We make equipment for reception halls and sell it through dealers. They ask for a wheeled reception robot with a head, two arms and a chest touchscreen, to greet visitors, issue queue tickets and lead people to a desk.

1. Volume: 100 a year. Works cost aim €6,500 each; tooling for the whole product no more than €40,000.
2. Height 1,500 mm. With its arms hanging, no wider than 600 mm or deeper than 650 mm. It must turn round inside an 800 mm circle.
3. Mass 45 kg.
4. Nine hours on a 24 V battery at 50 W average. It charges itself at our existing dock: two flat contacts, 52 and 72 mm above the floor, 29.4 V, 5 A, with an infrared beacon at 122 mm.
5. At least 1.0 m/s on level floors. It climbs 1:12 ramps, holds there without power, and stops short of stairs going down.
6. It carries the 16-inch touch display that we already buy (viewing area 356 × 200 mm, VESA 100 mount), its middle 1,000 to 1,200 mm above the floor.
7. The head turns at least 40° each way. Each arm rises at least 80° forward from hanging and carries nothing. A visitor can stop a moving arm with less than 25 N at the hand.
8. One press of a stop control ends all driven motion. Only staff with a key can restart it.
9. Tickets on 80 mm paper. Staff reload it without undoing screws.
10. Dealers' technicians reach the main circuit boards in 5 minutes and change the battery in 30, with ordinary hex keys.
11. Indoor use at 10 to 35 °C, wiped down daily.
12. Our own shop cuts, bends, welds, machines, forms and prints; regular suppliers cover moulding, casting, extrusion, springs, coating and electronics.

**Design reasoning**

**What a tall, slow machine has to withstand**

The brief allows 45 kg. My mass estimate comes to 48.6 kg, so I size for that: 48.6 × 9.81 = 477 N. A 1:12 ramp pulls back with 477 × 0.083 = 40 N, or 40 × 0.075 / 2 = 1.5 N m at each 150 mm wheel. The arms carry only themselves. The hardest load on the frame is a person pushing at the shoulders, 1,120 mm up.

**Turning inside 800 mm**

Two driven wheels turn the robot on the spot, so the axle's position sets the circle. The outermost point is the screen's lower corner, about 205 mm out and 269 mm ahead of the middle. With the axle under the middle it sweeps a circle of 676 mm. An axle at the rear castor line, 154 mm back, would need fewer castors but sweep about 940 mm. The axle goes in the middle, with two castors ahead and two behind.

The screen leans back 20°. Even so, its lower edge stays 271 mm ahead of the middle, inside the skirt's 275.

**Keeping both tyres down on a ramp**

At the foot of a 1:12 ramp, rigidly mounted wheels would hang about 6 mm off the floor between the castors and lose their drive. Each wheel therefore rides on a 4 mm steel swing arm that lets it drop 12 mm and rise 10.

The spring is 1.8 mm wire with seven coils, about 1.55 N/mm, compressed by 26 mm: 40 N. The levers of 200 and 105 mm make that 77 N at the tyre, and the unit's own weight adds about 35 N. At the ramp's foot the total falls from 112 to about 76 N. At a friction of 0.6, two tyres still pull 91 N against 40.

A 60 W motor gives 0.19 N m. Through 20:1, less losses, that is 3 N m against 1.5. Its spring-applied brake holds 0.2 × 20 = 4 N m. Speed is 3,000 / 20 = 150 rpm, or 1.18 m/s.

The guard ring clears the floor by 14 mm. Its longest overhang past a castor, 126 mm, needs 10.5 on the ramp.

**Seeing stairs in time**

Braking from 1.18 m/s at 1.83 m/s², all that the tyres' grip allows, takes 0.38 m, and a reaction of 75 ms adds 0.09. Two laser rangers look at the floor 540 mm ahead of the front castors, which leaves 70 mm. An infrared sensor at the hem backs them up at speeds below 0.8 m/s. Two more look down behind the rear castors, where the robot only creeps at 0.2 m/s.

**A frame that lets the shells come off**

Load-bearing shells would save steel, but the rear ones must come off for service. So a welded frame carries everything: four 20 × 20 × 1.5 mm posts on a 6 mm chassis plate, then two columns of the same tube up to the shoulder beam. A push of 77 N fore and aft puts 77 × 348 mm = 27 N m into the columns' feet, about 23 MPa in S235.

The robot itself gives way first. The castors bear 253 N, so a sideways push of 253 × 140 / 1,120 = 32 N begins to heel it. It goes over at 477 × 180 / 1,120 = 77 N at most. Pushed from behind with the brakes on and its weight centred, it tips over the trailing front castors at 477 × 136 / 1,120 = 58 N at most. The sprung wheels let it lean first, which lowers both figures.

**Large shells without large tools**

One injection mould for a half-metre shell could take most of the tooling money, and there are fourteen shells, from half-metre ones down to head size. Hand-laid glass fibre needs cheap moulds but much labour. I choose 3 mm ABS, vacuum formed and routed. Forming needs draft and no undercuts, so skirt, torso and head split into front and rear halves that pull apart along one line. Ribs of sintered PA12, bonded inside, bring screw bosses to the frame.

Arm shells, hands and collar are sintered and painted, with no tools at all. Brackets are laser-cut sheet. Bearing seats, shafts and hubs are turned or milled, because they need close fits.

**Arms that pass the screen and yield to a hand**

The screen reaches 206 mm from the middle. A straight raised arm would have its elbow's inner side at 196 and hit it. Toeing the shoulder axes out by 6° moves the elbow out by 21 mm and leaves about 10.

One drive per arm meets the brief; driven elbows would add cost and cables, so elbows and wrists are rigid. An arm of about 1 kg, centred some 0.25 m out, needs 2.5 N m. A NEMA 17 stepper set to 1.1 A gives 0.29 N m; through 27:1, less losses, the peak is about 6 N m, and 3 is the rating. Stalled while lowering, the arm presses with (6 + 2.5) / 0.51 = 17 N at the fingertip, and with 8.5 / 0.38 = 22 N where the hand begins.

Two 6002 bearings carry the arm. If 100 N hangs on it at the spar, the outer one sees 100 × 77 / 19 = 405 N, far below its static rating. A 6 mm aluminium spar carries the shells.

**A head with its cables inside**

The head turns on a hollow spindle in two 6905 bearings. Its cables go up the 18 mm bore and take ±45° as twist; a pin stops it about 5° further. A stepper through a 4:1 belt gives about 1 N m. Swinging 1.5 kg at a radius of about 0.12 m up to 60°/s in 0.2 s takes 0.11.

**Power, stop and looms**

The battery holds 24 × 25 = 600 Wh, or 12 hours at 50 W. Computers, wheel driver, lidar, display and printer are bought; five simple boards are ours. A triangular pad in the back works a switch with two opening contacts. One press cuts all five drives and the ticket printer, and closes the wheel brakes, until the key is turned to reset. Looms are tied to the posts and pass through edged windows.

**Building and opening it**

The chassis comes first, with wheel units, castors and sensors. Then follow the frame, battery, boards, shoulders and neck, with looms before shells, and arms and head last.

The front panel sits on four pairs of magnets, and a hook in the ticket slot draws it off. The rear hatch has two pairs and one M4 screw; the power and motion boards face it. The battery lies lower, so the back and rear skirt must also come off: nine M4 screws in all, and then the four M5 screws of the battery's strap.

**Check against the brief**

1. Cost and tooling: not costed, so neither €6,500 nor €40,000 is shown; parts, labour and forming tools have to be priced before release. Formed and sintered shells, laser-cut brackets and rigid elbows are meant to serve them at 100 a year.
2. Size: met. 1,500 high, about 535 wide, 565 deep, 676 mm circle.
3. Mass: missed, by an estimated 3.6 kg. The chassis plate must be aluminium, which saves 0.16 m² × 0.006 m × 5,150 kg/m³ = 4.9 kg. Its stiffness has to be worked out, and so have its screw threads: 4 to 6 mm deep, they are enough in steel but short in aluminium. That makes 48.6 − 4.9 = 43.7 kg, and the wider stance adds to it, so the finished robot must be weighed.
4. Running time: met by calculation, 12 hours with a new battery. A 20 Ah battery would give 9.6, and fall short of nine once age and the voltage lost in the charging diode together took more than 6% of its capacity. The 25 Ah battery can lose 25%. It weighs about 1.1 kg more and stands 188 mm tall under a strap to match, as there is room only above. Contacts and receiver match the dock's heights. Docking is to be tested, as are the charging diodes, which run hot at 5 A and are bought in the 150 °C grade.
5. Speed met, 1.18 m/s. Climbing and holding are met by calculation; stopping at stairs is to be tested. Braking at 2 m/s² takes 97 N on the level, but it also lifts the tyres against their springs, so that at a friction of 0.6 they grip with only about 89, or 1.83 m/s². Down a ramp the slope takes 40 N of that, which leaves 49 / 48.6 = 1.0 m/s². The navigation computer feels the slope with its inertial sensor and keeps to 0.8 m/s there, from which the robot stops in 0.38 m.
6. Screen: met, its middle at 1,091 mm.
7. Movement: met, 45° and 90°. The arm's 17 to 22 N at the hand is to be tested.
8. Stop: met by the circuit for wheels, arms, head and ticket printer. The printer's paper feed is driven too, so its supply also lies behind the stop relay, which carries 2 + 0.4 + 2.5 = 4.9 A for joints, brakes and printer. An unpowered arm has no brake and sinks slowly, held back only by its shorted motor. Its speed has to be measured; if it is too fast, the shoulder needs a brake.
9. Paper: met without screws, though the ultrasonic sensor's lead stays on the panel.
10. Service times: to be tested. The joint board lies behind the same nine M4 screws as the battery, because the rear of the waist comes off with the skirt. The interface computer is the slow job: it lies behind those nine and four each for screen, chest and front skirt. Those 21 will hardly come out in 5 minutes. Unless a trial shows that they do, it must move to the rear of the columns, and if nine take too long as well, the waist needs an opening under the back.
11. Environment: coated steel and wipeable plastics; heat to be tested.
12. Making: met. Our shop cuts, bends, welds, machines, forms or prints the pieces we design; springs, coating and circuit boards come from the regular suppliers.

**Too easily pushed over**

The main weak spot is how easily it overturns: at no more than 58 N from behind and 77 N from the side. In a crowded hall it could fall on a visitor, so wheels and castors must stand further apart, within the brief's outline. How far has to be worked out at the new weight and tried by pushing; skirt, guard ring and swing arms change with them.

The model that follows has neither the wider stance nor the aluminium plate yet. Both hold up its release.

design.py (build123d, millimetres) builds the pieces and their assembly, and ends with product, the parts list, where each made piece names the folder of its shop programs. Its other words: bodies: what moves as one, the first standing still; joins: how the copies of a body hold; joints: a tree, each at 0 in the pose drawn; holds_by: the pair that keeps a setting, or hand, or load; stops: copies that meet at the end of a range; couples: gears, screws, belts and cables; rolls: how it runs on the floor; springs: their two ends; order: each copy with the way it comes from, and how far; show: about six seconds of the product at work; along: threaded on before the wire is fixed; yearly: how many are made in a year; spec: the ratings, loads, sizes and flows of such a product; drives: what moves each axis; tools: tool points with their payload; harnesses: wires and cables with their ends, holds and runs, cut to length. Part 1 of 4:

FILE: design.py
"""Wheeled reception robot with a chest screen: two driven wheels, two shoulders and a neck. It looks toward -y; its left arm is at +x."""
import math
from bisect import bisect
from functools import cache

from build123d import *


# ---------------------------------------------------------------- skin
WALL = 3  # formed ABS
PRINT_WALL = 2
BOND = 0.1  # glue line
SEAM = 0.5  # half of the gap between two shells
LEAN = 0.05  # draft of a formed half at its rim
SKIRT_Y = -20  # skirt, hips and waist are formed in halves that meet in this plane
# Rows: place along the loft, middle, half width, front, rear.
SKIRT_ROWS = ((16, 0, 249, -268, 284), (60, 0, 255, -275, 290), (100, 0, 254, -275, 288), (160, 0, 241, -269, 272), (285, 0, 208, -250, 234),
              (400, 0, 181, -231, 198), (515, 0, 162, -214, 166), (630, 0, 152, -200, 144), (750, 0, 150, -188, 127), (800, 0, 143, -181, 113),
              (840, 0, 124, -168, 87), (870, 0, 106, -158, 63), (900, 0, 108, -159, 66), (950, 0, 122, -170, 84), (1016, 0, 148, -175, 105))
TORSO_ROWS = ((870, 0, 113, -172, 68), (925, 0, 123, -182, 86), (975, 0, 143, -186, 104), (1030, 0, 168, -183, 119), (1090, 0, 188, -166, 130),
              (1140, 0, 190, -144, 132), (1175, 0, 173, -122, 128), (1200, 0, 141, -99, 121), (1225, 0, 98, -70, 108), (1254, 0, 48, -34, 86))
HEAD_HALF = ((0, 1, 129, -124, 136), (45, 2, 120, -117, 128), (82, 3, 96, -99, 108), (105, 1, 71, -79, 87), (124, 0, 53, -61, 69))
HEAD_ROWS = (*((-r[0], *r[1:]) for r in HEAD_HALF[:0:-1]), *HEAD_HALF)
# Skins: rows, loft axis, y of the parting, sections, and (fullness, sag) of the front and of the rear.
SKINS = {"skirt": (SKIRT_ROWS, "z", SKIRT_Y, 101, ((0.09, 0), (0.09, 0))),
         "torso": (TORSO_ROWS, "z", 0, 49, ((0.16, 0), (0.2, 0))),
         "head": (HEAD_ROWS, "x", 0, 41, ((0.28, -0.16), (0.08, 0.03)))}
FRONT, REAR = -1, 1
HEM_Z, PANEL_TOP, SKIRT_TOP, BIB_Z, WAIST_TOP = 28, 680, 820, 770, 1005
PANEL_HALF, PANEL_BOTTOM, PANEL_CORNER, ARCH_Z, ARCH_R = 137, 219, 105, 680, 48
BEAD_D, BEAD_GAP = 6, 5
SCAN_Z, SCAN_SLOT = 121, (360, 26)
SONAR_Z, SONAR_PITCH, SONAR_D = 458, 26, 16
TICKET_Z, TICKET_SLOT = 638, (88, 5)
DROP_Z, DROP_SLOT = 46, (44, 8)
DOCK_Z, DOCK_SLOT = 122, (150, 10)
CONTACT_Z, CONTACT_WINDOW, CONTACT_SHIFT = 62, (106, 46), 11
SPEAKER_Z, GRILLE_RINGS, GRILLE_D = 335, ((17, 14), (24, 20), (31, 26)), 4
HATCH_SCREW_Z = 640
SWITCH_Z, SWITCH_WELL = 277, 19  # the key switch, sunk in the hatch
DRIVER_HOLE = 9  # lets a shell screw and its key through
TORSO_HALF, TORSO_LIP = 175, ((0, 886), (52, 897), (92, 932), (124, 974), (160, 1000))
ARMHOLE_Z, CHEST_ARMHOLE, BACK_ARMHOLE = (1047, 1112, 1172), 181, 168.5  # the edges follow the toed-out arms at an even 6 mm
NECKLINE_HALF, NECKLINE_Z, NECKLINE_FRONT, NECKLINE_REAR = 80, 1235, 1205, 1246
PAD_CORNERS, PAD_R, PAD_GAP = ((-66, 1042), (0, 920), (66, 1042)), 14, 2.5
SHOULDER_Z, HEAD_Z = 1120, 1370
HELMET_HALF, CHIN, HELMET_HOLES = 118, -117, (152, 160, 0, 2)  # four screw holes behind: width, height, middle
THROAT_D, THROAT_Y = 50, -44  # cuts back the thin edge of the neck opening
VISOR_Y, VISOR_TILT, VISOR_LEDGE = -85, 4, 9
CAMERA_AT, CAMERA_TILT, CAMERA_D, CAMERA_LONG = (0, -58, 110), 20, 9, 32  # it looks up at a visitor's face
BROW_VENT_X, BROW_VENT_D = -25, 4  # beside the camera
EAR_OVAL, EAR_SHIFT, EAR_D, EAR_HIGH, EAR_CAP_D = (73, 60), 4, 110, 12, 102
NECK_D, COLLAR_Z, COLLAR_TILT = 68, 1204, 12
SCREEN, SCREEN_R, SCREEN_DEEP, VIEW_AREA = (412, 254), 14, 30, (356, 200)  # 16 inch display
SCREEN_STEP, SCREEN_DRAFT = (8, 19), 3  # the back cover stands in from the rim: by how much, and how high
SCREEN_AT, SCREEN_TILT = (0, -197, 1080), 20  # the middle of the housing's back

# Arms, from the shoulder axis and the middle of the spar. Rows: z, inner x, outer x, half depth.
SPAR_X, SPAR_T, ARM_LEAN, ARM_FLAT = 40, 6, 5, -36
UPPER_ARM_ROWS = ((-205, -21, 30, 39), (-150, -28, 32, 46), (-90, -37, 32, 55), (-45, -54, 29, 60), (0, -72, 20, 59), (30, -70, 7, 49), (48, -61, -9, 33), (58, -48, -26, 13))
FOREARM_ROWS = ((-380, -14, 39, 38), (-330, -22, 44, 47), (-290, -24, 45, 51), (-220, -22, 44, 47), (-160, -20, 37, 42))
PALM_ROWS = ((-452, 13, 41, 42), (-432, -4, 42, 45), (-405, -14, 40, 41), (-381, -11, 36, 35))
ELBOW_Z, ELBOW_R, ELBOW_SIDES, ELBOW_BREAK, ELBOW_SLANT = -206, 36, (-22, 38), -190, 22
FINGERS = ((-30, 66), (-10, 74), (10, 71), (30, 60))  # y, length
FINGER_ROOT, FINGER_R, FINGER_CURL = (26, -438), 9.5, 10
THUMB = ((-472, -10, -33, 3), (-469, -10, -33, 7), (-462, -10, -33, 9.5), (-445, -9, -31, 11), (-420, -3, -25, 13), (-396, 8, -14, 12))  # z, x, y, radius
SHOULDER_CAP_D = 56
ARM_SCREWS_Z, HAND_SCREWS_Z = (-75, -140, -265, -335), (-358, -372)

# ---------------------------------------------------------------- base
CLEAR = {2.5: 2.9, 3: 3.4, 4: 4.5, 5: 5.5, 6: 6.6, 8: 8.5}  # clearance holes
LEAD_IN = 0.5
SHAFT_FIT, BUSH_FIT, KEY_FIT = 0.01, 0.04, 0.02  # interference: k6 in a bearing, s7 of a bush, P9 round a key
SEAT_PLAY, END_FLOAT = 0.01, 0.2  # outer rings slide in H7 seats, and are not clamped
PIN_FIT = 0.02  # the stop pins are pressed in with retaining compound
PLATE_T = 4
BASE_CORNERS, BASE_R = ((195, -242), (242, 10), (160, 262)), 180  # left half of the base ring, which fills the hem
CHASSIS_Z, CHASSIS_T, CHASSIS_EDGE, CHASSIS_NOSE, CHASSIS_SPINE = 64, 6, 3, (48, -257), 18
CHASSIS_TOP = CHASSIS_Z + CHASSIS_T
RING_HIGH, RING_DRAFT, RING_FLANGE, RING_LUG_R, RING_LUGS = 50, 3, 10, 11, ((72, -225), (219, 24), (56, 245))
WHEEL_D, TRACK, TYRE_W, HUB_D, HUB_W, AXLE_D, KEY = 150, 360, 30, 120, 28, 15, (5, 16)
AXLE_Z = WHEEL_D / 2
GEAR_X, GEAR_SQUARE, GEAR_OFFSET, GEAR_PCD, GEAR_PILOT, AXLE_COLLAR = 150, 80, 13, 94, 34, 3  # 80 mm gearhead
HUB_BOSS, HUB_WEB, HUB_RIM, HUB_HOLES = (30, 13), 10, 5, (22, 72, 5)
PIVOT_Y, PIVOT_D, PIVOT_LONG, PIVOT_BORE, BUSH_D, PIVOT_WASHER = -105, 16, 40, 8.2, 20, (24, 8.4, 2)
PIVOT_BLOCK, PIVOT_BOLTS, PIVOT_THREAD = (35.6, 56, 36), 40, 16
PIVOT_Z = CHASSIS_TOP + PIVOT_BLOCK[2] / 2
SWING = (-6.6, 5.4)  # degrees: the wheel drops 12 mm into a hollow of the floor and rises 10
SPRING_X, SPRING_Y, SPRING_SEAT_Z, BUFFER_HIGH, BUMP_Z = 127, 95, 110, 12, 130
SPRING_D, SPRING_WIRE, SPRING_COILS, SPRING_FREE, SPRING_FITTED = 23, 1.8, 7, 76, 50  # each tyre bears 112 N, the castors the rest
CASTORS, CASTOR_HOLES, CASTOR_D, CASTOR_TRAIL = (280, 308), 34, 50, 18
BATTERY, BATTERY_Y, TRAY_T, BATTERY_SCREWS, STRAP_W, FOAM = (170, 110, 188), 142, 1.5, (196, 30), 50, 3
LIDAR_Y, LIDAR_HOLES, LIDAR_POSTS, LIDAR_SPACER = -230, 43, (74, 28), 10
DRIVER_Y, DRIVER_HOLES = -150, (140, 50)
# Drop sensing. Two rangers look through the scanner's slit at the floor 540 mm ahead of the front castors; from 1.18 m/s it stops in 470.
# One cliff sensor looks ahead through the slot in the hem. Two look down 75 mm behind the rear castors; it backs at 0.2 m/s and stops in 25.
RANGER, RANGER_HOLES, RANGER_Z, RANGER_TILT, RANGER_TOE, RANGER_WINDOW = (26, 20, 13), 32, 132, 14, 10, (26, 18)
CLIFF, CLIFF_HOLES, CLIFF_AT, CLIFF_TILT, CLIFF_HOLDER_SCREW = (30, 13, 13), 38, (0, -254, 53), 20, (9, -250)
REAR_CLIFF, REAR_CLIFF_TURN, CLIFF_CABLE, CLIFF_CABLE_D = (122, 211), 36, (72, 220), 16
CONTACT_FACE, CONTACT_WALL, STRIP, STRIP_PITCH, STRIP_HOLES, JACK_X = 283, 5, (64, 11, 3), 20, 48, 50
CONTACT_FOOT, CONTACT_TIE_Z, DOCK_Y, DOCK_HOLES = (9, 233), 95, 251, 20
NUT_POCKET = (5.7, 2.6)  # holds the nut behind a charging strip: across flats, depth

# ---------------------------------------------------------------- frame
TUBE, TUBE_WALL, SHEET = 20, 1.5, 2
CRUSH_D, CRUSH_WALL, CRUSH_HOLE = 8, 1, 8.2  # sleeves that keep the bolts from squeezing the tubes
POST_X, POST_Y, FOOT_SCREW_X = 70, (-80, 65), 96
SHELF_Z, WAIST_Z, BEAM_Z = 250, 764, 1090  # undersides
SHELF_T, BEAM_T, CHEEK_T = 3, 6, 3
COLUMN_X, COLUMN_Y, COLUMN_SCREWS = 50, -20, (144, 56)
LOOM_SLOT, LOOMS_Y, PANEL_WINDOW, WINDOW_R, NECK_CABLE_D = (80, 28), (-74, 40), (90, 28), 10, 26  # cable ways
NAV_Y, NAV_HOLES = -8, (126, 70)
PANEL_Y, PANEL_BOLTS_Z, PANEL_WINDOWS_Z = POST_Y[1] + TUBE / 2, (306, 615), (308, 458)
REGULATOR, REGULATOR_HOLES, REGULATOR_Z = (64, 56, 22), 76, 590
PRINTER_Z, PRINTER_BOLT_Z, PRINTER_Y, PRINTER_HOLES = 582, 552, -136, (80, 50)
LUG_T, LUG_W, LUG_HOLES, LUG_FOOT = 4, 24, (22, 40), (18, 30)  # shell bracket
FOOT_X, HIP_X, YOKE_X = 217, 112, 112  # shell brackets
CHEST_PANEL_Y, CHEST_BOLTS_Z = COLUMN_Y + TUBE / 2, (912, 1020)
CHEEK_X, CHEEK_Z, CHEEK_HIGH, CHEEK_SCREWS, CHEEK_WINDOW, VESA = 64, 1064, 48, 28, (140, 58), 100
STOP_Z, STOP_Y, STOP_TRAVEL, STOP_SCREWS, PAD_T = 1002, 70, 4, (14, 48), 5
GUIDE_AT, GUIDE_PIN, GUIDE_T, GUIDE_SCREWS, PAD_Y = (30, 994), (8, 70), 8, (28, 36), STOP_Y + 22  # the pad's two guide pins
BOARD_T, BOARD_R, BOARD_HOLE, BOARD_EDGE, STANDOFF = 1.6, 3, 3.2, 5, 10
# Boards: width, height, z of the middle.
POWER_BOARD, MOTION_BOARD, JOINT_BOARD = (160, 105, 382), (110, 70, 518), (120, 84, 936)
AMPLIFIER, COMPUTER, LAMP_BOARD = (66, 42, 878), (110, 72, 968), (90, 70, 0)

# ---------------------------------------------------------------- shoulders, measured outward along the axis
SHOULDER_X = 178
SHOULDER_TOE = 6  # the axes are toed out so that a raised arm passes the screen
SHOULDER_RANGE, OVERRUN = (-20, 90), 5
SHOULDER_BEARING, SPACER_LONG = (15, 32, 9), 10  # 6002
BLOCK, BLOCK_FACE, BLOCK_BORE, BLOCK_SCREWS, BLOCK_THREAD, BLOCK_BOLTS = (48, 66, 47), -13, 28, (28, 54), 13, (-36, 25)
SHAFT_END, FLANGE, FLANGE_PCD, PILOT_D = -58, (50, 6), 36, 12
SHOULDER_KEY, SHOULDER_KEY_AT, SHOULDER_KEYWAY = (3, 12), -51.5, (5.4, 14)  # DIN 6885; the keyway's reach from the axis and its length
HOME_AT, HOME_MARK = -51, 7  # a hole in the shaft's wall, which the home sensor sees
STOP_PLATE_T, STOP_ARC_R, SHOULDER_PIN, NECK_PIN = 8, 19, (6, 28), (5, 18)
NEMA, NEMA_HOLES, NEMA_PILOT, NEMA_LONG, PLANET, PLANET_PCD, PLANET_SHAFT = 42, 31, 22, 40, (36, 35), 28, (8, 20)  # NEMA 17
PLANET_PILOT, ADAPTER, ADAPTER_T, ADAPTER_R, SPIGOT, SENSOR_LONG = 22, (46, 66), 4, 4, (40, 35, 2), 40
COVER_T, COVER_OVAL, COVER_SHIFT = 3, (104, 88), (8, 10)  # fills the armhole

# ---------------------------------------------------------------- neck and head
NECK_RANGE = (-45, 45)
DECK_Z, DECK_T = SHOULDER_Z + BLOCK[0] / 2, 4
DECK_TOP = DECK_Z + DECK_T
NECK_BEARING, HOUSING, HOUSING_PILOT, HOUSING_BORE, HOUSING_SCREWS = (25, 42, 9), (62, 32), 44, 37, (46, 23)  # 6905
HOUSING_TOP = DECK_TOP + HOUSING[1]
SPINDLE_Z, SPINDLE_TOP, SPINDLE_BORE, SPINDLE_PCD, COLLAR_HUB = 1123, 1262, 18, 39, 4
BELT_PITCH, BELT_W, BELT_Z, PULLEY_TEETH, NECK_MOTOR_Y, PULLEY_SCREW_Z = 2, 6, 1133.5, (20, 80), 67.3, 1128  # GT2, 240 long
MOTOR_FLAT = 2  # from the axis of the neck motor's shaft
PULLEY_POCKET, DRILL_POINT = (4.1, 1.2), 0.6  # drilled in the spindle, in line with its stop pin: the pulley's set screw stands in it
NECK_SENSOR_Y, SLEEVE_Z, SLEEVE_LID = 24, 1192, 3
HEAD_PLATE_Y, HEAD_POST_X, FACE_Y, FACE, FACE_WALL, EAR_SCREW_Y = 30, 96, -57, (70, 84, 60), 1, 40
HEAD_PLATE_T, HEAD_POST_PITCH, HEAD_POST_D, HELMET_POST_Y, HELMET_SOCKET = 4, 40, 10, 20, 4
SOCKET_PLAY, SOCKET_HOLE = (0.3, 1.2), 5  # the helmet's sockets: play where they locate and where they don't; their screw holes
EAR_X = HELMET_HALF + 0.3
MIC_Y, MIC_PITCH, MIC_SCREWS, MIC_DROP = -60, 22, 88, -4
FOOT_FRONT, FOOT_REAR = ((FOOT_X, CHASSIS_TOP + z) for z in LUG_HOLES)
WAIST_FRONT, WAIST_REAR = ((HIP_X, WAIST_Z + PLATE_T + z) for z in LUG_HOLES)
CHEST_HIGH, BACK_HIGH = ((YOKE_X, DECK_TOP + z) for z in LUG_HOLES)
CHEST_LOW = (125, 1021)
BACK_LOW = (146, 1058)
BOSS_D, BOSS_FLOOR, RIB_WEB = 14, 4, (4, 15)
PANEL_MAGNET, LOW_CATCH, HIGH_CATCH = (10, 3), (40, -238, 254), (85, -148, 651)  # where the front panel's magnets meet
HATCH_CATCH = (40, 226, 254)  # and those at the foot of the hatch
SWITCH_Y, SWITCH_D, SWITCH_LONG, SWITCH_FLOOR = 228, 16, 30, 3
SONAR_Y, SONAR_HOLES, SPEAKER_Y, SPEAKER_PCD = -206, 50, 194, 80


# ================================================================ sculpted bodies
UP = (Align.CENTER, Align.CENTER, Align.MIN)
DOWN = (Align.CENTER, Align.CENTER, Align.MAX)
FAR = 400  # reaches past any shell


def across(y):
    """The plane at y, drawn in x and z; its normal points to the front."""
    return Plane.XZ.offset(-y)


def grid(width, depth, x=0, y=0):
    return [(x + i * width / 2, y + k * depth / 2) for i in (-1, 1) for k in (-1, 1)]


def ring(d, count, start=0):
    return [(d / 2 * math.cos(math.radians(start + 360 * k / count)), d / 2 * math.sin(math.radians(start + 360 * k / count))) for k in range(count)]


def through(rows, w):
    """The row at w, on curves that pass through the given rows and never overshoot them."""
    k = min(max(bisect([r[0] for r in rows], w) - 1, 0), len(rows) - 2)
    rate = lambda i: [(b - a) / (rows[i + 1][0] - rows[i][0]) for a, b in zip(rows[i], rows[i + 1])]
    slope = lambda i: [2 * p * q / (p + q) if p * q > 0 else 0 for p, q in zip(rate(max(i - 1, 0)), rate(min(i, len(rows) - 2)))]
    h = rows[k + 1][0] - rows[k][0]
    t = (w - rows[k][0]) / h
    return [(1 + 2 * t) * (1 - t) ** 2 * a + t * (1 - t) ** 2 * h * p + t * t * (3 - 2 * t) * b + t * t * (t - 1) * h * q
            for a, b, p, q in zip(rows[k], rows[k + 1], slope(k), slope(k + 1))]


@cache
def between(rows, w):
    """The same row, faired so that highlights run on without a kink."""
    return [sum(v) / 16 for v in zip(*([share * size for size in through(rows, w + 4 * k)] for k, share in zip(range(-2, 3), (1, 4, 6, 4, 1))))]


def skin_point(name, side, w, turn, depth=0):
    """The point of a skin in the section at w; turn runs from 0 to pi, rim to rim; depth is measured square to the surface."""
    rows, axis, parting, _, shapes = SKINS[name]
    full, sag = shapes[side > 0]

    def outside(w, turn):
        _, middle, half, front, rear = between(rows, w)
        s = math.sin(turn)
        return Vector(middle + half * (math.cos(turn) * (1 - LEAN * s + full * s * s) + sag * (s * half / HEAD_HALF[0][2]) ** 2), parting + s * ((rear if side > 0 else front) - parting), w)

    point, source = outside(w, turn), w
    for _ in range(4 if depth else 0):
        normal = (outside(source, turn + 0.001) - outside(source, turn - 0.001)).cross(outside(source + 2, turn) - outside(source - 2, turn)).normalized() * side
        point, source = outside(source, turn) - normal * depth, w + normal.Z * depth
    y = point.Y if 0 < turn < math.pi else parting
    return Vector(point.X, y, w) if axis == "z" else Vector(w, y, point.X)


@cache
def skin(name, side, depth=0):
    """The front or rear half of a body as one solid, its surface lying depth under the outside."""
    rows, _, _, count, _ = SKINS[name]
    sections = []
    for i in range(count):
        w = rows[0][0] + (rows[-1][0] - rows[0][0]) * i / (count - 1)
        points = [skin_point(name, side, w, math.pi * (k / 16), depth) for k in range(17)]
        sections.append(Wire([Edge.make_spline(points, parameters=list(range(17))), Edge.make_line(points[-1], points[0])]))
    return Solid.make_loft(sections)


def skin_y(name, side, x, z, depth=0):
    """Where a line along y at x, z meets the skirt or the torso."""
    low, high = 0, math.pi
    for _ in range(24):
        point = skin_point(name, side, z, (low + high) / 2, depth)
        low, high = ((low + high) / 2, high) if point.X > x else (low, (low + high) / 2)
    return point.Y


@cache
def limb(rows, wall=0, short=(0, 0)):
    """A limb lofted along z; with wall, the room inside it, which ends short of each end (or runs past it)."""
    low, high, sections = rows[0][0] + short[0], rows[-1][0] - short[1], []
    for i in range(17):
        z = low + (high - low) * math.sin(1.25 * i / 16) / math.sin(1.25)
        row, ahead = through(rows, z), through(rows, z + 1)
        inner, outer, half = (row[k] + way * wall * math.hypot(1, ahead[k] - row[k]) for k, way in ((1, 1), (2, -1), (3, -1)))
        points = [((inner + outer) / 2 + (outer - inner) / 2 * c * (1 + 0.16 * s * s), half * s * (1 + 0.06 * c * c), z) for c, s in ring(2, 16, 180)]
        sections.append(Wire([Edge.make_spline(points, periodic=True, parameters=list(range(17)))]))
    return Solid.make_loft(sections)


@cache
def formed_half(name, side):
    """One half of a skin, hollowed to the wall."""
    rows, axis, parting, _, _ = SKINS[name]
    reach = band(rows[0][0] + 3, rows[-1][0] - 3) if axis == "z" else band(-FAR, FAR, rows[-1][0] - 3)
    with BuildPart() as half:
        add(skin(name, side))
        extrude(across(parting + side * SEAM) * reach, amount=FAR, dir=(0, side, 0), mode=Mode.INTERSECT)
        add(skin(name, side, WALL), mode=Mode.SUBTRACT)
    return half.part


def formed_shell(name, side, trim):
    """That half, routed along y to the outline trim."""
    with BuildPart() as shell:
        add(formed_half(name, side))
        extrude(across(SKINS[name][2]) * trim, amount=FAR, dir=(0, side, 0), mode=Mode.INTERSECT)
    return shell.part


# ---------------------------------------------------------------- outlines of the shells, seen along y
def apron_edge(grow=0):
    """The seam that runs down one side of a skirt panel, round its foot, and up into the arch over the hip."""
    half, foot, arch = PANEL_HALF + grow, PANEL_BOTTOM - grow, ARCH_R - grow
    with BuildLine() as edge:
        FilletPolyline((-half, ARCH_Z), (-half, foot), (half, foot), (half, ARCH_Z), radius=PANEL_CORNER + grow)
        for s in (-1, 1):
            TangentArc((s * half, ARCH_Z), (s * (half + arch), ARCH_Z + arch), tangent=(0, 1))
    return edge.wire()


def apron(grow, low=0, high=WAIST_TOP):
    """All that lies inside and above that seam, between two heights."""
    x, z = PANEL_HALF + ARCH_R, ARCH_Z + ARCH_R - grow
    with BuildSketch() as region:
        with BuildLine():
            add(apron_edge(grow))
            Polyline((x, z), (x, WAIST_TOP), (-x, WAIST_TOP), (-x, z))
        make_face()
        add(band(low, high), mode=Mode.INTERSECT)
    return region.sketch


def band(low, high, half=FAR):
    with BuildSketch() as region:
        with Locations((0, (low + high) / 2)):
            Rectangle(2 * half, high - low)
    return region.sketch


def bib(grow):
    """The front of the waist, which dips into the hips."""
    half = between(SKIRT_ROWS, SKIRT_TOP)[2] + 8
    with BuildSketch() as region:
        with BuildLine():
            ThreePointArc((-half, SKIRT_TOP + 6 - grow), (0, BIB_Z - grow), (half, SKIRT_TOP + 6 - grow))
            Polyline((half, SKIRT_TOP + 6 - grow), (FAR, WAIST_TOP), (-FAR, WAIST_TOP), (-half, SKIRT_TOP + 6 - grow))
        make_face()
    return region.sketch


def skirt_front_trim():
    with BuildSketch() as trim:
        add(band(HEM_Z, ARCH_Z + ARCH_R - BEAD_GAP))
        add(apron(BEAD_GAP / 2), mode=Mode.SUBTRACT)
        with Locations((0, SCAN_Z)):
            RectangleRounded(*SCAN_SLOT, 11, mode=Mode.SUBTRACT)
        with Locations((0, DROP_Z)):
            SlotOverall(*DROP_SLOT, mode=Mode.SUBTRACT)
    return trim.sketch


def skirt_rear_trim():
    with BuildSketch() as trim:
        add(band(HEM_Z, ARCH_Z + ARCH_R - BEAD_GAP))
        add(apron(BEAD_GAP / 2), mode=Mode.SUBTRACT)
        with Locations((0, DOCK_Z)):
            SlotOverall(*DOCK_SLOT, mode=Mode.SUBTRACT)
        with Locations((CONTACT_SHIFT, CONTACT_Z)):
            RectangleRounded(*CONTACT_WINDOW, 6, mode=Mode.SUBTRACT)
        with Locations(*both(FOOT_REAR)):
            Circle(DRIVER_HOLE / 2, mode=Mode.SUBTRACT)
    return trim.sketch


def front_panel_trim():
    with BuildSketch() as trim:
        add(apron(-BEAD_GAP / 2, high=PANEL_TOP - SEAM))
        with Locations((0, TICKET_Z)):
            SlotOverall(*TICKET_SLOT, mode=Mode.SUBTRACT)
        with Locations(*both((SONAR_PITCH / 2, SONAR_Z))):
            Circle(SONAR_D / 2 + 1, mode=Mode.SUBTRACT)
    return trim.sketch


HATCH_HOLES = {(0, SWITCH_Z): SWITCH_WELL, (0, HATCH_SCREW_Z): DRIVER_HOLE}


def rear_hatch_trim():
    with BuildSketch() as trim:
        add(apron(-BEAD_GAP / 2, high=PANEL_TOP - SEAM))
        with Locations([(x, SPEAKER_Z + z) for radius, count in GRILLE_RINGS for x, z in ring(2 * radius, count)]):
            Circle(GRILLE_D / 2, mode=Mode.SUBTRACT)
        for place, d in HATCH_HOLES.items():
            with Locations(place):
                Circle(d / 2, mode=Mode.SUBTRACT)
    return trim.sketch


def hip_front_trim():
    with BuildSketch() as trim:
        add(apron(-BEAD_GAP / 2, PANEL_TOP + SEAM, SKIRT_TOP + 4))
        add(bib(SEAM), mode=Mode.SUBTRACT)
    return trim.sketch


def hip_rear_trim():
    with BuildSketch() as trim:
        add(apron(-BEAD_GAP / 2, PANEL_TOP + SEAM, SKIRT_TOP - SEAM))
        with Locations(*both(WAIST_REAR)):
            Circle(DRIVER_HOLE / 2, mode=Mode.SUBTRACT)
    return trim.sketch


def waist_front_trim():
    return bib(-SEAM)


def waist_rear_trim():
    with BuildSketch() as trim:
        add(band(SKIRT_TOP + SEAM, WAIST_TOP))
        add(stop_pad_outline(PAD_GAP + 3), mode=Mode.SUBTRACT)
    return trim.sketch


def torso_outline(neck_z, armhole_x):
    """Chest or back: a tongue over the waist, the armholes, and the neckline."""
    with BuildSketch() as outline:
        with BuildLine():
            lip = Spline(*((-x, z) for x, z in TORSO_LIP[:0:-1]), *TORSO_LIP)
            neck = ThreePointArc((-NECKLINE_HALF - 4, NECKLINE_Z), (0, neck_z), (NECKLINE_HALF + 4, NECKLINE_Z))
            for end, s in ((0, -1), (1, 1)):
                armhole = ThreePointArc([(s * x, z) for x, z in zip((TORSO_HALF, armhole_x, TORSO_HALF), ARMHOLE_Z)])
                Polyline(lip @ end, (s * TORSO_HALF, TORSO_LIP[-1][1] + 10), armhole @ 0)
                Polyline(armhole @ 1, (s * TORSO_HALF, NECKLINE_Z), neck @ end)
        make_face()
    return outline.sketch


def stop_pad_outline(grow=0):
    with BuildSketch() as outline:
        Polygon(*PAD_CORNERS, align=None)
        fillet(outline.vertices(), PAD_R)
        if grow:
            offset(amount=grow)
    return outline.sketch


def chest_trim():
    with BuildSketch() as trim:
        add(torso_outline(NECKLINE_FRONT, CHEST_ARMHOLE))
        with Locations((0, CHEEK_Z)):
            RectangleRounded(*CHEEK_WINDOW, 6, mode=Mode.SUBTRACT)
    return trim.sketch


def back_trim():
    with BuildSketch() as trim:
        add(torso_outline(NECKLINE_REAR, BACK_ARMHOLE))
        add(stop_pad_outline(PAD_GAP), mode=Mode.SUBTRACT)
        with Locations(*both(BACK_LOW), *both(BACK_HIGH)):
            Circle(DRIVER_HOLE / 2, mode=Mode.SUBTRACT)
    return trim.sketch


VISOR_PLANE = Plane(Location((0, VISOR_Y, 0), (90 - VISOR_TILT, 0, 0)))


@cache
def visor_trim(grow):
    """The visor is the cap that a plane cuts off the head: broad at the brow, rounder at the chin."""
    cut = skin("head", FRONT).split(VISOR_PLANE).faces().filter_by(GeomType.PLANE)[0]
    points = [Vector(p.X, p.Z) for p in cut.outer_wire().positions([k / 36 for k in range(36)])]
    with BuildSketch() as outline:
        with BuildLine():
            Spline([p + p.normalized() * grow for p in points], periodic=True)
        make_face()
    return outline.sketch


def helmet_rear_trim():
    return band(CHIN, FAR, HELMET_HALF)


def helmet_front_trim():
    with BuildSketch() as trim:
        add(helmet_rear_trim())
        add(visor_trim(SEAM), mode=Mode.SUBTRACT)
    return trim.sketch


def both(place):
    """A place on the left and its twin on the right."""
    return [(place[0], *place[1:]), (-place[0], *place[1:])]


# ---------------------------------------------------------------- formed shells
def make_skirt_front():
    return formed_shell("skirt", FRONT, skirt_front_trim())


def make_skirt_rear():
    return formed_shell("skirt", REAR, skirt_rear_trim())


def skirt_panel(side, trim):
    """The sharp inner edge of its top corners is cut back to a flat."""
    with BuildPart() as panel:
        add(formed_shell("skirt", side, trim))
        split(bisect_by=Plane((0, skin_y("skirt", side, PANEL_HALF - BEAD_GAP / 2, PANEL_TOP), 0), z_dir=(0, side, 0)))
    return panel.part


def make_front_panel():
    return skirt_panel(FRONT, front_panel_trim())


def make_rear_hatch():
    return skirt_panel(REAR, rear_hatch_trim())


def make_hip_front():
    return formed_shell("skirt", FRONT, hip_front_trim())


def make_hip_rear():
    return formed_shell("skirt", REAR, hip_rear_trim())


def make_waist_front():
    return formed_shell("skirt", FRONT, waist_front_trim())


def make_waist_rear():
    return formed_shell("skirt", REAR, waist_rear_trim())


def make_chest():
    return formed_shell("torso", FRONT, chest_trim())


def make_back():
    return formed_shell("torso", REAR, back_trim())


CAMERA_PLACE = Location(CAMERA_AT, (90 - CAMERA_TILT, 0, 0))


def make_helmet_front():
    with BuildPart() as helmet:
        add(formed_shell("head", FRONT, helmet_front_trim()))
        with Locations(CAMERA_PLACE):
            Cylinder(CAMERA_D / 2 + 1, CAMERA_LONG, mode=Mode.SUBTRACT)
        with Locations(CAMERA_PLACE * Pos(BROW_VENT_X, 0)):
            Cylinder(BROW_VENT_D / 2, CAMERA_LONG, mode=Mode.SUBTRACT)
        with Locations((0, THROAT_Y, CHIN)):
            Cylinder(THROAT_D / 2, 4 * WALL, mode=Mode.SUBTRACT)
    return helmet.part


HELMET_SCREWS = grid(*HELMET_HOLES)


def make_helmet_rear():
    with BuildPart() as helmet:
        add(formed_shell("head", REAR, helmet_rear_trim()))
        holes(DRIVER_HOLE, HELMET_SCREWS, axis="y")
    return helmet.part


def make_visor():
    with BuildPart() as visor:
        add(formed_half("head", FRONT))
        split(bisect_by=VISOR_PLANE)
    return visor.part


def seam_bead(side):
    """Rubber cord that closes the seam round a skirt panel."""
    edge, points, sections = apron_edge(), [], []
    for k in range(361):
        x, z, _ = edge @ (k / 360)
        if abs(x) < between(SKIRT_ROWS, z)[2] - 2 and (k % 4 == 0 or z > ARCH_Z - 20):
            points.append(Vector(x, skin_y("skirt", side, x, z), z))
    rim = between(SKIRT_ROWS, PANEL_TOP)[2] - SEAM
    crown = ARCH_Z + math.sqrt(ARCH_R ** 2 - (PANEL_HALF + ARCH_R - rim) ** 2)
    ends = [Vector(math.copysign(rim, p.X), SKIRT_Y + side * 1.5, crown) for p in (points[0], points[-1])]
    path = Edge.make_spline([ends[0], *points, ends[1]])
    for k in range(121):
        point, along = path @ (k / 120), path % (k / 120)
        plane = Plane(point, x_dir=along.cross(Vector(point.X, point.Y - SKIRT_Y)), z_dir=along)
        sections.append(Wire([Edge.make_circle(BEAD_D / 2, plane, start, start + 120) for start in (0, 120, 240)]))
    return Solid.make_loft(sections)


def make_front_bead():
    return seam_bead(FRONT)


def make_rear_bead():
    return seam_bead(REAR)


# ================================================================ features, used inside a BuildPart
def block(xs, ys, zs, mode=Mode.ADD):
    with Locations((min(xs), min(ys), min(zs))):
        Box(*(abs(b - a) for a, b in (xs, ys, zs)), align=Align.MIN, mode=mode)


def rounds(d, span, places=((0, 0),), axis="z", mode=Mode.ADD):
    """Cylinders along an axis; places are given in the two other coordinates."""
    middle = sum(span) / 2
    with Locations([{"x": (middle, a, b), "y": (a, middle, b), "z": (a, b, middle)}[axis] for a, b in places]):
        Cylinder(d / 2, abs(span[1] - span[0]), rotation={"x": (0, 90, 0), "y": (90, 0, 0), "z": (0, 0, 0)}[axis], mode=mode)


def holes(d, places=((0, 0),), span=(-FAR, FAR), axis="z"):
    rounds(d, span, places, axis, Mode.SUBTRACT)


def about(size, middle=0):
    return middle - size / 2, middle + size / 2


def outline(corners, radius=0, plane=Plane.XY):
    with BuildSketch(plane) as sketch:
        with BuildLine():
            Polyline(*corners, close=True)
        make_face()
        if radius:
            fillet(sketch.vertices(), radius)
    return sketch.sketch


def symmetric(half):
    return [*half, *((-x, y) for x, y in half[::-1])]


def lathe_profile(points):
    """(radius, z) corners, to be revolved about z."""
    return outline(points, plane=Plane.XZ)


def bent_section(middle_line, t, plane):
    """Sheet of thickness t along a line, its bends with an inside radius of t."""
    points = [Vector(*p) for p in middle_line]
    normals = [(b - a).normalized().cross(Vector(0, 0, t / 2)) for a, b in zip(points, points[1:])]
    shifts = [normals[0], *(a + b for a, b in zip(normals, normals[1:])), normals[-1]]
    with BuildSketch(plane) as sketch:
        with BuildLine():
            sides = [FilletPolyline(*(p + s * way for p, s in zip(points, shifts)), radius=[2 * t if a.cross(b).Z * way > 0 else t for a, b in zip(normals, normals[1:])]) for way in (1, -1)]
            for end in (0, -1):
                Line(points[end] + shifts[end], points[end] - shifts[end])
        make_face()
    return sketch.sketch


def mirrored(piece):
    with BuildPart() as twin:
        add(piece)
        mirror(about=Plane.YZ, mode=Mode.REPLACE)
    return twin.part


# ================================================================ printed ribs and holders, bonded inside the shells
LINING = WALL + BOND


def lining(name, side, xs, ys, zs, web_z=None):
    """A strip against the inside of a shell; a long one has a web that stiffens it."""
    block(xs, ys, zs)
    add(skin(name, side, LINING + PRINT_WALL), mode=Mode.SUBTRACT)
    if web_z is not None:
        block(xs, ys, about(RIB_WEB[0], web_z))
        add(skin(name, side, LINING + RIB_WEB[1]), mode=Mode.SUBTRACT)


def shell_rib(name, side, xs, zs, bosses=(), face=0, web_z=None):
    """A band that lies on the inside of a shell. Front bosses take a tapping screw; rear ones guide an M4 screw down to their floor."""
    parting = SKINS[name][2]
    start = parting + side * max(2, side * (face - parting))
    with BuildPart() as rib:
        lining(name, side, xs, (start + side, side * FAR), zs, web_z)
        for x, z in bosses:
            rounds(BOSS_D, (start, side * FAR), [(x, z)], "y")
            if x:
                block((x, max(xs) if x > 0 else min(xs)), (start + 2 * side, side * FAR), about(PRINT_WALL, z))
        add(skin(name, side, LINING), mode=Mode.INTERSECT)
        if bosses and face != start:
            rounds(BOSS_D, (face, start), bosses, "y")
        if bosses and side == FRONT:
            holes(3.1, bosses, (face, face - 16), "y")
            holes(DRIVER_HOLE, bosses, (face - 16, -FAR), "y")
        elif bosses:
            holes(CLEAR[4], bosses, axis="y")
            holes(DRIVER_HOLE, bosses, (face + BOSS_FLOOR, FAR), "y")
    return rib.part


@cache
def make_foot_lug_front_left():
    return shell_rib("skirt", FRONT, (FOOT_X - 12, FAR), about(28, FOOT_FRONT[1]), [FOOT_FRONT], SKIRT_Y - LUG_T / 2)


def make_foot_lug_front_right():
    return mirrored(make_foot_lug_front_left())


@cache
def make_foot_lug_rear_left():
    return shell_rib("skirt", REAR, (FOOT_X - 12, FAR), about(28, FOOT_REAR[1]), [FOOT_REAR], SKIRT_Y + LUG_T / 2)


def make_foot_lug_rear_right():
    return mirrored(make_foot_lug_rear_left())


def panel_catch(x, face, z):
    """Carries a magnet on the front panel, which a hook in the ticket slot draws off to load paper. It is bonded with the panel in place."""
    with BuildPart() as catch:
        lining("skirt", FRONT, about(26, x), (face + 20, -FAR), about(18, z))
        rounds(BOSS_D, (face, -FAR), [(x, z)], "y")
        add(skin("skirt", FRONT, LINING), mode=Mode.INTERSECT)
        holes(PANEL_MAGNET[0] + 0.2, [(x, z)], (face, face - PANEL_MAGNET[1]), "y")
    return catch.part


def make_low_catch_left():
    return panel_catch(*LOW_CATCH)


def make_low_catch_right():
    return mirrored(make_low_catch_left())


def make_high_catch_left():
    return panel_catch(*HIGH_CATCH)


def make_high_catch_right():
    return mirrored(make_high_catch_left())


def with_magnet_lugs(rib, side, root, x, face, z):
    """Two lugs reach from the rib, at the height root, behind a panel's magnets."""
    back = face - 6 * side
    with BuildPart() as ledge:
        for s in (-1, 1):
            block(about(BOSS_D, s * x), (back, side * FAR), about(8, root))
            block(about(BOSS_D, s * x), (face, back), (root, z + math.copysign(BOSS_D / 2, z - root)))
        add(skin("skirt", side, LINING + PRINT_WALL / 2), mode=Mode.INTERSECT)
        add(rib)
        holes(PANEL_MAGNET[0] + 0.2, both((x, z)), (face, face - side * PANEL_MAGNET[1]), "y")
    return ledge.part


def panel_ledge(side, catch):
    web_z = PANEL_BOTTOM + 14
    return with_magnet_lugs(shell_rib("skirt", side, about(150), about(40, PANEL_BOTTOM + 2), web_z=web_z), side, web_z, *catch)


def make_panel_ledge():
    return panel_ledge(FRONT, LOW_CATCH)


def make_hatch_ledge():
    return panel_ledge(REAR, HATCH_CATCH)


def make_hip_rib_front():
    return with_magnet_lugs(shell_rib("skirt", FRONT, about(FAR), about(44, PANEL_TOP + 4), web_z=PANEL_TOP), FRONT, PANEL_TOP, *HIGH_CATCH)


def make_hip_rib_rear():
    return shell_rib("skirt", REAR, about(FAR), about(44, PANEL_TOP + 4), web_z=PANEL_TOP)


def make_waist_rib_front():
    return shell_rib("skirt", FRONT, about(FAR), about(36, WAIST_FRONT[1] + 3), both(WAIST_FRONT), SKIRT_Y - LUG_T / 2, web_z=WAIST_FRONT[1] + 12)


def make_waist_rib_rear():
    return shell_rib("skirt", REAR, about(FAR), about(38, SKIRT_TOP - 3), both(WAIST_REAR), SKIRT_Y + LUG_T / 2, web_z=WAIST_REAR[1])


def make_chest_rib_low():
    return shell_rib("torso", FRONT, about(290), about(22, CHEST_LOW[1]), both(CHEST_LOW), CHEST_PANEL_Y)


def make_chest_rib_high():
    return shell_rib("torso", FRONT, about(280), about(22, CHEST_HIGH[1]), both(CHEST_HIGH), -LUG_T / 2)


def make_back_rib_low():
    return shell_rib("torso", REAR, about(320), about(22, BACK_LOW[1]), both(BACK_LOW), CHEST_PANEL_Y + SHEET)


def make_back_rib_high():
    return shell_rib("torso", REAR, about(260), about(22, BACK_HIGH[1]), both(BACK_HIGH), LUG_T / 2)


def make_hatch_post():
    return shell_rib("skirt", REAR, about(80), about(34, HATCH_SCREW_Z), [(0, HATCH_SCREW_Z)], PANEL_Y + SHEET)


SPEAKER_SCREWS = [(x, SPEAKER_Z + z) for x, z in ring(SPEAKER_PCD, 4, 45)]


def make_speaker_mount():
    """Carries the loudspeaker, the key switch in its well, and the magnets that hold the foot of the hatch."""
    well, (x, face, z) = [(0, SWITCH_Z)], HATCH_CATCH
    with BuildPart() as mount:
        lining("skirt", REAR, about(2 * x + 26), (face - 20, FAR), about(18, z))
        rounds(BOSS_D, (face, FAR), both((x, z)), "y")
        rounds(SPEAKER_PCD - 4, (SPEAKER_Y, FAR), [(0, SPEAKER_Z)], "y")
        rounds(8, (SPEAKER_Y, FAR), SPEAKER_SCREWS, "y")
        rounds(SWITCH_WELL + 7, (SWITCH_Y - SWITCH_FLOOR, FAR), well, "y")
        block(about(2 * x), (face + PANEL_MAGNET[1] + 1, FAR), about(8, z))
        block(about(12), (face, FAR), (z, SWITCH_Z))
        block(about(12), (face - 8, FAR), (SWITCH_Z + SWITCH_WELL / 2 + 1.5, SPEAKER_Z))
        add(skin("skirt", REAR, LINING), mode=Mode.INTERSECT)
        holes(SPEAKER_PCD - 10, [(0, SPEAKER_Z)], axis="y")
        holes(2.3, SPEAKER_SCREWS, axis="y")
        holes(SWITCH_D + 0.3, well, axis="y")
        holes(SWITCH_WELL, well, (SWITCH_Y, FAR), "y")
        holes(PANEL_MAGNET[0] + 0.2, both((x, z)), (face, face + PANEL_MAGNET[1]), "y")
    return mount.part


def make_sonar_holder():
    with BuildPart() as holder:
        block(about(SONAR_HOLES + 8), (SONAR_Y, -FAR), about(24, SONAR_Z))
        add(skin("skirt", FRONT, LINING), mode=Mode.INTERSECT)
        holes(SONAR_D + 0.5, both((SONAR_PITCH / 2, SONAR_Z)), axis="y")
        holes(1.7, both((SONAR_HOLES / 2, SONAR_Z)), axis="y")
    return holder.part


def make_scanner_liner():
    """Floor, roof and back of the slit, with a bay in which the lidar stands and a window for each ranger."""
    wall, back = 1.6, LIDAR_Y + 52
    beam = Plane(ranger_place(1))
    x, _, z = beam.origin + beam.z_dir * ((back - beam.origin.Y) / beam.z_dir.Y)
    with BuildPart() as liner:
        block(about(SCAN_SLOT[0] + 6), (back, -FAR), about(SCAN_SLOT[1] + 2 * wall, SCAN_Z))
        add(skin("skirt", FRONT, LINING), mode=Mode.INTERSECT)
        block(about(SCAN_SLOT[0] + 6 - 2 * wall), (back - wall, -FAR), about(SCAN_SLOT[1], SCAN_Z), Mode.SUBTRACT)
        block(about(60), (0, LIDAR_Y - 30), (0, SCAN_Z + SCAN_SLOT[1] / 2), Mode.SUBTRACT)
        for s in (-1, 1):
            block(about(RANGER_WINDOW[0], s * x), about(4 * wall, back), (z - RANGER_WINDOW[1] / 2, SCAN_Z + SCAN_SLOT[1] / 2), Mode.SUBTRACT)
    return liner.part


def base_outline(grow=0, z=0):
    with BuildSketch(Plane.XY.offset(z)) as sketch:
        add(outline(symmetric(BASE_CORNERS), BASE_R))
        if grow:
            offset(amount=grow)
    return sketch.sketch


RING_SCREWS = [place for lug in RING_LUGS for place in both(lug)]


def base_ring_form(depth=0, past=0):
    with BuildPart() as form:
        extrude(base_outline(-depth, -depth), amount=RING_HIGH - depth + past, dir=(0, 0, -1))
        draft(form.faces().filter_by(Plane.XY, reverse=True), Plane.XY, RING_DRAFT)
        fillet(form.edges().group_by(Axis.Z)[-1], 7 - depth)
    return form.part


def make_base_ring():
    """The wheel guard under the hem."""
    with BuildPart() as guard:
        add(base_ring_form())
        add(base_ring_form(WALL, 1), mode=Mode.SUBTRACT)
        with BuildSketch() as opening:
            add(base_outline(-RING_FLANGE - RING_LUG_R))
            for x, y in RING_SCREWS:
                SlotCenterPoint((1.1 * x, 1.1 * y), (x, y), 4 * RING_LUG_R, mode=Mode.SUBTRACT)
            offset(amount=RING_LUG_R)
        extrude(amount=2 * WALL, both=True, mode=Mode.SUBTRACT)
        holes(5, RING_SCREWS)
    return guard.part


# ================================================================ screen, collar, stop pad
def screen_form(depth=0, past=0):
    inset, ledge = SCREEN_STEP
    with BuildPart() as form:
        for shrink, low, high, edge in ((inset + depth, depth, ledge + depth, 5), (depth, ledge + depth, SCREEN_DEEP + past, 4.5)):
            with BuildPart() as tier:
                with BuildSketch(Plane.XY.offset(low)):
                    RectangleRounded(SCREEN[0] - 2 * shrink, SCREEN[1] - 2 * shrink, SCREEN_R - depth)
                extrude(amount=high - low)
                draft(tier.faces().filter_by(Plane.XY, reverse=True), Plane.XY.offset(SCREEN_DEEP), -SCREEN_DRAFT)
                fillet(tier.edges().group_by(Axis.Z)[0], edge - depth)
    return form.part


SCREEN_PORT = (64, 26, -10)  # window for the display's sockets: width, height, middle


def make_screen_housing():
    with BuildPart() as housing:
        add(screen_form())
        add(screen_form(WALL, 1), mode=Mode.SUBTRACT)
        holes(5, grid(VESA, VESA))
        with BuildSketch():
            with Locations((0, SCREEN_PORT[2])):
                RectangleRounded(*SCREEN_PORT[:2], 6)
        extrude(amount=WALL, mode=Mode.SUBTRACT)
    return housing.part


def make_screen_bezel():
    with BuildPart() as bezel:
        with BuildSketch():
            RectangleRounded(*SCREEN, SCREEN_R)
            RectangleRounded(VIEW_AREA[0] + 2, VIEW_AREA[1] + 2, 1.5, mode=Mode.SUBTRACT)
        extrude(amount=WALL)
    return bezel.part


COLLAR_PLANE = Plane(Location((0, 0, COLLAR_Z), (COLLAR_TILT, 0, 0)))


def make_collar():
    """The blue dish in the neckline. Its hub keeps the neck bearings in their housing."""
    with BuildPart() as dish:
        revolve(lathe_profile([(0, 0), (45, 0), (150, 18), (150, 16), (45, -2), (0, -2)]), Axis.Z)
        block(about(MIC_SCREWS + 10), about(10, MIC_Y), (MIC_DROP, 1.5))
        rounds(8, (MIC_DROP, 4), both((MIC_SCREWS / 2, MIC_Y)))
        holes(2.5, [(MIC_PITCH * (k - 1.5), MIC_Y) for k in range(4)])  # microphone ports
        holes(1.7, both((MIC_SCREWS / 2, MIC_Y)), (MIC_DROP, 2.5))
    with BuildPart() as collar:
        rounds(NECK_D + 10, (HOUSING_TOP, SPINDLE_TOP))
        split(bisect_by=COLLAR_PLANE.offset(-1), keep=Keep.BOTTOM)
        add(COLLAR_PLANE.location * dish.part)
        add(skin("torso", FRONT, WALL + SEAM).fuse(skin("torso", REAR, WALL + SEAM)), mode=Mode.INTERSECT)
        holes(NECK_D + 4, span=(HOUSING_TOP + COLLAR_HUB, SPINDLE_TOP))
        holes(HOUSING_BORE, span=(HOUSING_TOP, SPINDLE_TOP))
        holes(CLEAR[4], grid(*HOUSING_SCREWS), (HOUSING_TOP, SPINDLE_TOP))
    return collar.part


GUIDE_PIN_Y = PAD_Y + 12 - GUIDE_PIN[1]

def make_stop_pad():
    """The triangle in the back, which a palm presses. It slides on two pins, so that the switch takes no side load."""
    with BuildPart() as pad:
        extrude(across(1) * stop_pad_outline(), amount=FAR, dir=(0, 1, 0))
        add(skin("torso", REAR, PAD_T), mode=Mode.SUBTRACT)
        rounds(23, (PAD_Y, FAR), [(0, STOP_Z)], "y")
        rounds(BOSS_D, (PAD_Y, FAR), both(GUIDE_AT), "y")
        block(about(2 * GUIDE_AT[0]), (PAD_Y + 1, FAR), about(4, GUIDE_AT[1] + 2))
        add(skin("torso", REAR), mode=Mode.INTERSECT)
        holes(18.2, [(0, STOP_Z)], (STOP_Y, STOP_Y + 32), "y")
        holes(GUIDE_PIN[0] + BOND, both(GUIDE_AT), (PAD_Y, GUIDE_PIN_Y + GUIDE_PIN[1]), "y")
    return pad.part


def make_stop_guide():
    """Two sleeves for the pad's pins. Their ends stop the pad, and so take a hard blow off the switch."""
    sleeve = (GUIDE_PIN_Y, PAD_Y - STOP_TRAVEL)
    low, high = about(GUIDE_SCREWS[1] + 14, STOP_Z)
    with BuildPart() as guide:
        extrude(outline(symmetric([(GUIDE_AT[0] + 9, low), (GUIDE_AT[0] + 9, STOP_Z), (GUIDE_SCREWS[0] / 2 + 7, high)]), 5, across(STOP_Y)), amount=GUIDE_T, dir=(0, 1, 0))
        rounds(BOSS_D, sleeve, both(GUIDE_AT), "y")
        holes(GUIDE_PIN[0] + 0.4, both(GUIDE_AT), axis="y")
        chamfer(guide.edges().filter_by(GeomType.CIRCLE).group_by(Axis.Y)[-1].group_by(SortBy.RADIUS)[0], LEAD_IN)
        holes(30, [(0, STOP_Z)], axis="y")
        holes(CLEAR[4], grid(*GUIDE_SCREWS, y=STOP_Z), axis="y")
    return guide.part


# ================================================================ head
def make_neck_sleeve():
    with BuildPart() as sleeve:
        rounds(NECK_D, (SLEEVE_Z - SPINDLE_TOP, SLEEVE_LID))
        holes(NECK_D - 2 * PRINT_WALL, span=(-FAR, 0))
        holes(SPINDLE_BORE + 4)
        holes(CLEAR[4], ring(SPINDLE_PCD, 4, 45))
    return sleeve.part


HEAD_POSTS = grid(2 * HEAD_POST_X, HEAD_POST_PITCH)


def make_visor_frame():
    """Backs the seam round the visor, and carries the face, the camera, the front of the ear rings and, on four posts, the rear of the helmet."""
    with BuildPart() as frame:
        extrude(across(-1) * visor_trim(4), amount=FAR, dir=(0, -1, 0))
        add(skin("head", FRONT, LINING + PRINT_WALL), mode=Mode.SUBTRACT)
        extrude(across(FACE_Y + PRINT_WALL) * visor_trim(PRINT_WALL - VISOR_LEDGE), amount=FAR, dir=(0, -1, 0))
        with Locations(CAMERA_PLACE * Pos(0, 0, -3)):
            Cylinder(CAMERA_D / 2 + PRINT_WALL, 20, align=DOWN)
        block(about(4), (-42, FACE_Y - 3), (CAMERA_AT[2] - 22, CAMERA_AT[2] - 7))
        rounds(HEAD_POST_D, (-FAR, -1), HELMET_SCREWS, "y")
        add(skin("head", FRONT, LINING), mode=Mode.INTERSECT)
        for s in (-1, 1):
            block((s * (HEAD_POST_X - 16), s * (HEAD_POST_X + 6)), (FACE_Y + 1, FACE_Y + 7), about(HEAD_POST_PITCH + 12))
            block(about(4, s * HEAD_POST_X), (FACE_Y + 2, HEAD_PLATE_Y - 2), about(HEAD_POST_PITCH))
            block((s * HEAD_POST_X, s * EAR_X), about(12, -EAR_SCREW_Y), about(12))
        rounds(HEAD_POST_D, (FACE_Y + 2, HEAD_PLATE_Y), HEAD_POSTS, "y")
        rounds(HEAD_POST_D, (-1, HELMET_POST_Y), HELMET_SCREWS, "y")
        for (x0, z0), (x1, z1) in zip(HEAD_POSTS, HELMET_SCREWS):
            extrude(outline([(x0 - 1.5, z0), (x0 + 1.5, z0), (x1 + 1.5, z1), (x1 - 1.5, z1)], plane=across(HELMET_POST_Y - HELMET_SOCKET - 2)), amount=24, dir=(0, -1, 0))
        extrude(across(FACE_Y) * visor_trim(-VISOR_LEDGE), amount=FAR, dir=(0, -1, 0), mode=Mode.SUBTRACT)
        with BuildSketch(across(0)):
            Ellipse(FACE[0] - 6, FACE[1] - 6)
        extrude(amount=FAR, mode=Mode.SUBTRACT)
        with Locations(CAMERA_PLACE):
            Cylinder(CAMERA_D / 2 + BOND, 2 * CAMERA_LONG, mode=Mode.SUBTRACT)
        holes(3.1, HEAD_POSTS, (HEAD_PLATE_Y - 16, HEAD_PLATE_Y), "y")
        holes(3.1, HELMET_SCREWS, (HELMET_POST_Y - 14, HELMET_POST_Y), "y")
        for s in (-1, 1):
            holes(2.3, [(-EAR_SCREW_Y, 0)], (s * (EAR_X - 11), s * EAR_X), "x")
    return frame.part


def make_helmet_rib():
    """Four bosses have sockets that go over the posts of the visor frame. The upper two, one round and one slotted, locate it; the lower two only seat."""
    mouth = HELMET_POST_Y - HELMET_SOCKET
    low_right, high_right, low_left, high_left = HELMET_SCREWS
    close, wide = (HEAD_POST_D + play for play in SOCKET_PLAY)
    with BuildPart() as rib:
        for x in about(HELMET_HOLES[0]):
            block(about(20, x), (EAR_SCREW_Y, FAR), about(FAR))
        lining("head", REAR, about(2 * EAR_X - 4), (EAR_SCREW_Y, FAR), about(20), 0)
        for s in (-1, 1):
            block((s * (EAR_X - 10), s * EAR_X), (EAR_SCREW_Y - 5, FAR), about(10))
        rounds(BOSS_D + 1, (mouth, FAR), HELMET_SCREWS, "y")
        add(skin("head", REAR, LINING), mode=Mode.INTERSECT)
        with BuildSketch(across(HELMET_POST_Y)):
            with Locations(high_left):
                Circle(close / 2)
            with Locations(high_right):
                SlotOverall(wide, close)
            with Locations(low_left, low_right):
                Circle(wide / 2)
        extrude(amount=HELMET_SOCKET, mode=Mode.SUBTRACT)
        chamfer([edge for rim in rib.faces().group_by(Axis.Y)[0] for edge in rim.inner_wires().edges()], 1)
        holes(SOCKET_HOLE, HELMET_SCREWS, axis="y")
        holes(DRIVER_HOLE, HELMET_SCREWS, (HELMET_POST_Y + BOSS_FLOOR, FAR), "y")
        holes(2.3, [(EAR_SCREW_Y, 0)], axis="x")
    return rib.part


FACE_SUNK = 8  # the face is the top of an ellipsoid, so that its rim has draft


def face_form(depth=0, past=0):
    with BuildPart() as form:
        Sphere(1, rotation=(0, 90, 0))
        scale(by=tuple(size - depth for size in FACE))
        with Locations((0, 0, -FACE_SUNK)):
            add(form.part, mode=Mode.REPLACE)
        split(bisect_by=Plane.XY.offset(-past))
    return form.part


def make_face_insert():
    with BuildPart() as face:
        add(face_form())
        add(face_form(FACE_WALL, 1), mode=Mode.SUBTRACT)
    return face.part


EAR_FLOOR, EAR_SCREWS, MAGNET = 2.5, [(0, -EAR_SCREW_Y), (0, EAR_SCREW_Y)], (6, 3)
EAR_MAGNET_Z = EAR_FLOOR + 2.41  # on the heads of the ring's screws


def make_ear_ring():
    with BuildPart() as ear:
        with BuildSketch():
            with Locations((0, EAR_SHIFT)):
                Ellipse(*EAR_OVAL, rotation=90)
        with BuildSketch(Plane.XY.offset(EAR_HIGH)):
            with Locations(Rot(0, 0, 90)):
                Circle(EAR_D / 2)
        loft()
        holes(EAR_CAP_D + 0.6, span=(EAR_FLOOR, EAR_HIGH))
        holes(34)
        holes(CLEAR[3], EAR_SCREWS)
    return ear.part


def make_ear_cap():
    r, rim, crown = EAR_CAP_D / 2, EAR_HIGH + 0.5, EAR_HIGH + 6
    with BuildPart() as cap:
        with BuildSketch(Plane.XZ):
            with BuildLine():
                top = TangentArc((0, crown), (r, rim), tangent=(1, 0))
                under = TangentArc((0, crown - PRINT_WALL), (r - PRINT_WALL, rim - 1.5), tangent=(1, 0))
                Polyline(top @ 1, (r, EAR_FLOOR + 0.2), (r - PRINT_WALL, EAR_FLOOR + 0.2), under @ 1)
                Line(top @ 0, under @ 0)
            make_face()
        revolve(axis=Axis.Z)
        rounds(10, (EAR_MAGNET_Z + 0.3, rim + 0.8), EAR_SCREWS)
        holes(MAGNET[0] + 0.2, EAR_SCREWS, (0, EAR_MAGNET_Z + MAGNET[1]))
        holes(2, ring(10, 6) + ring(20, 12) + ring(30, 18))  # sound outlet, by which a hook lifts the cap
    return cap.part


# ================================================================ arms; elbow and wrist are rigid; left and right share all but the hand
def elbow_plane(shift):
    return Plane((0, 0, ELBOW_BREAK), z_dir=(-math.sin(math.radians(ELBOW_SLANT)), 0, math.cos(math.radians(ELBOW_SLANT)))).offset(shift)


@cache
def arm_body(upper, wall=0):
    """Upper arm or forearm, ending at the slanted break and hollowed for the elbow; with wall, the room inside."""
    with BuildPart() as body:
        if upper:
            add(limb(UPPER_ARM_ROWS, wall, (0, 1.5 * wall)))
            split(bisect_by=Plane.YZ.offset(ARM_FLAT + wall))
        else:
            add(limb(FOREARM_ROWS, wall, (-wall, 0)))
        split(bisect_by=elbow_plane((1 + wall) * (1 if upper else -1)), keep=Keep.TOP if upper else Keep.BOTTOM)
        holes(2 * (ELBOW_R + SEAM + wall), [(0, ELBOW_Z)], axis="x")
    return body.part


SPAR_HALF = (22, 10)  # at the shoulder and at the wrist
ELBOW_SLOT = 35
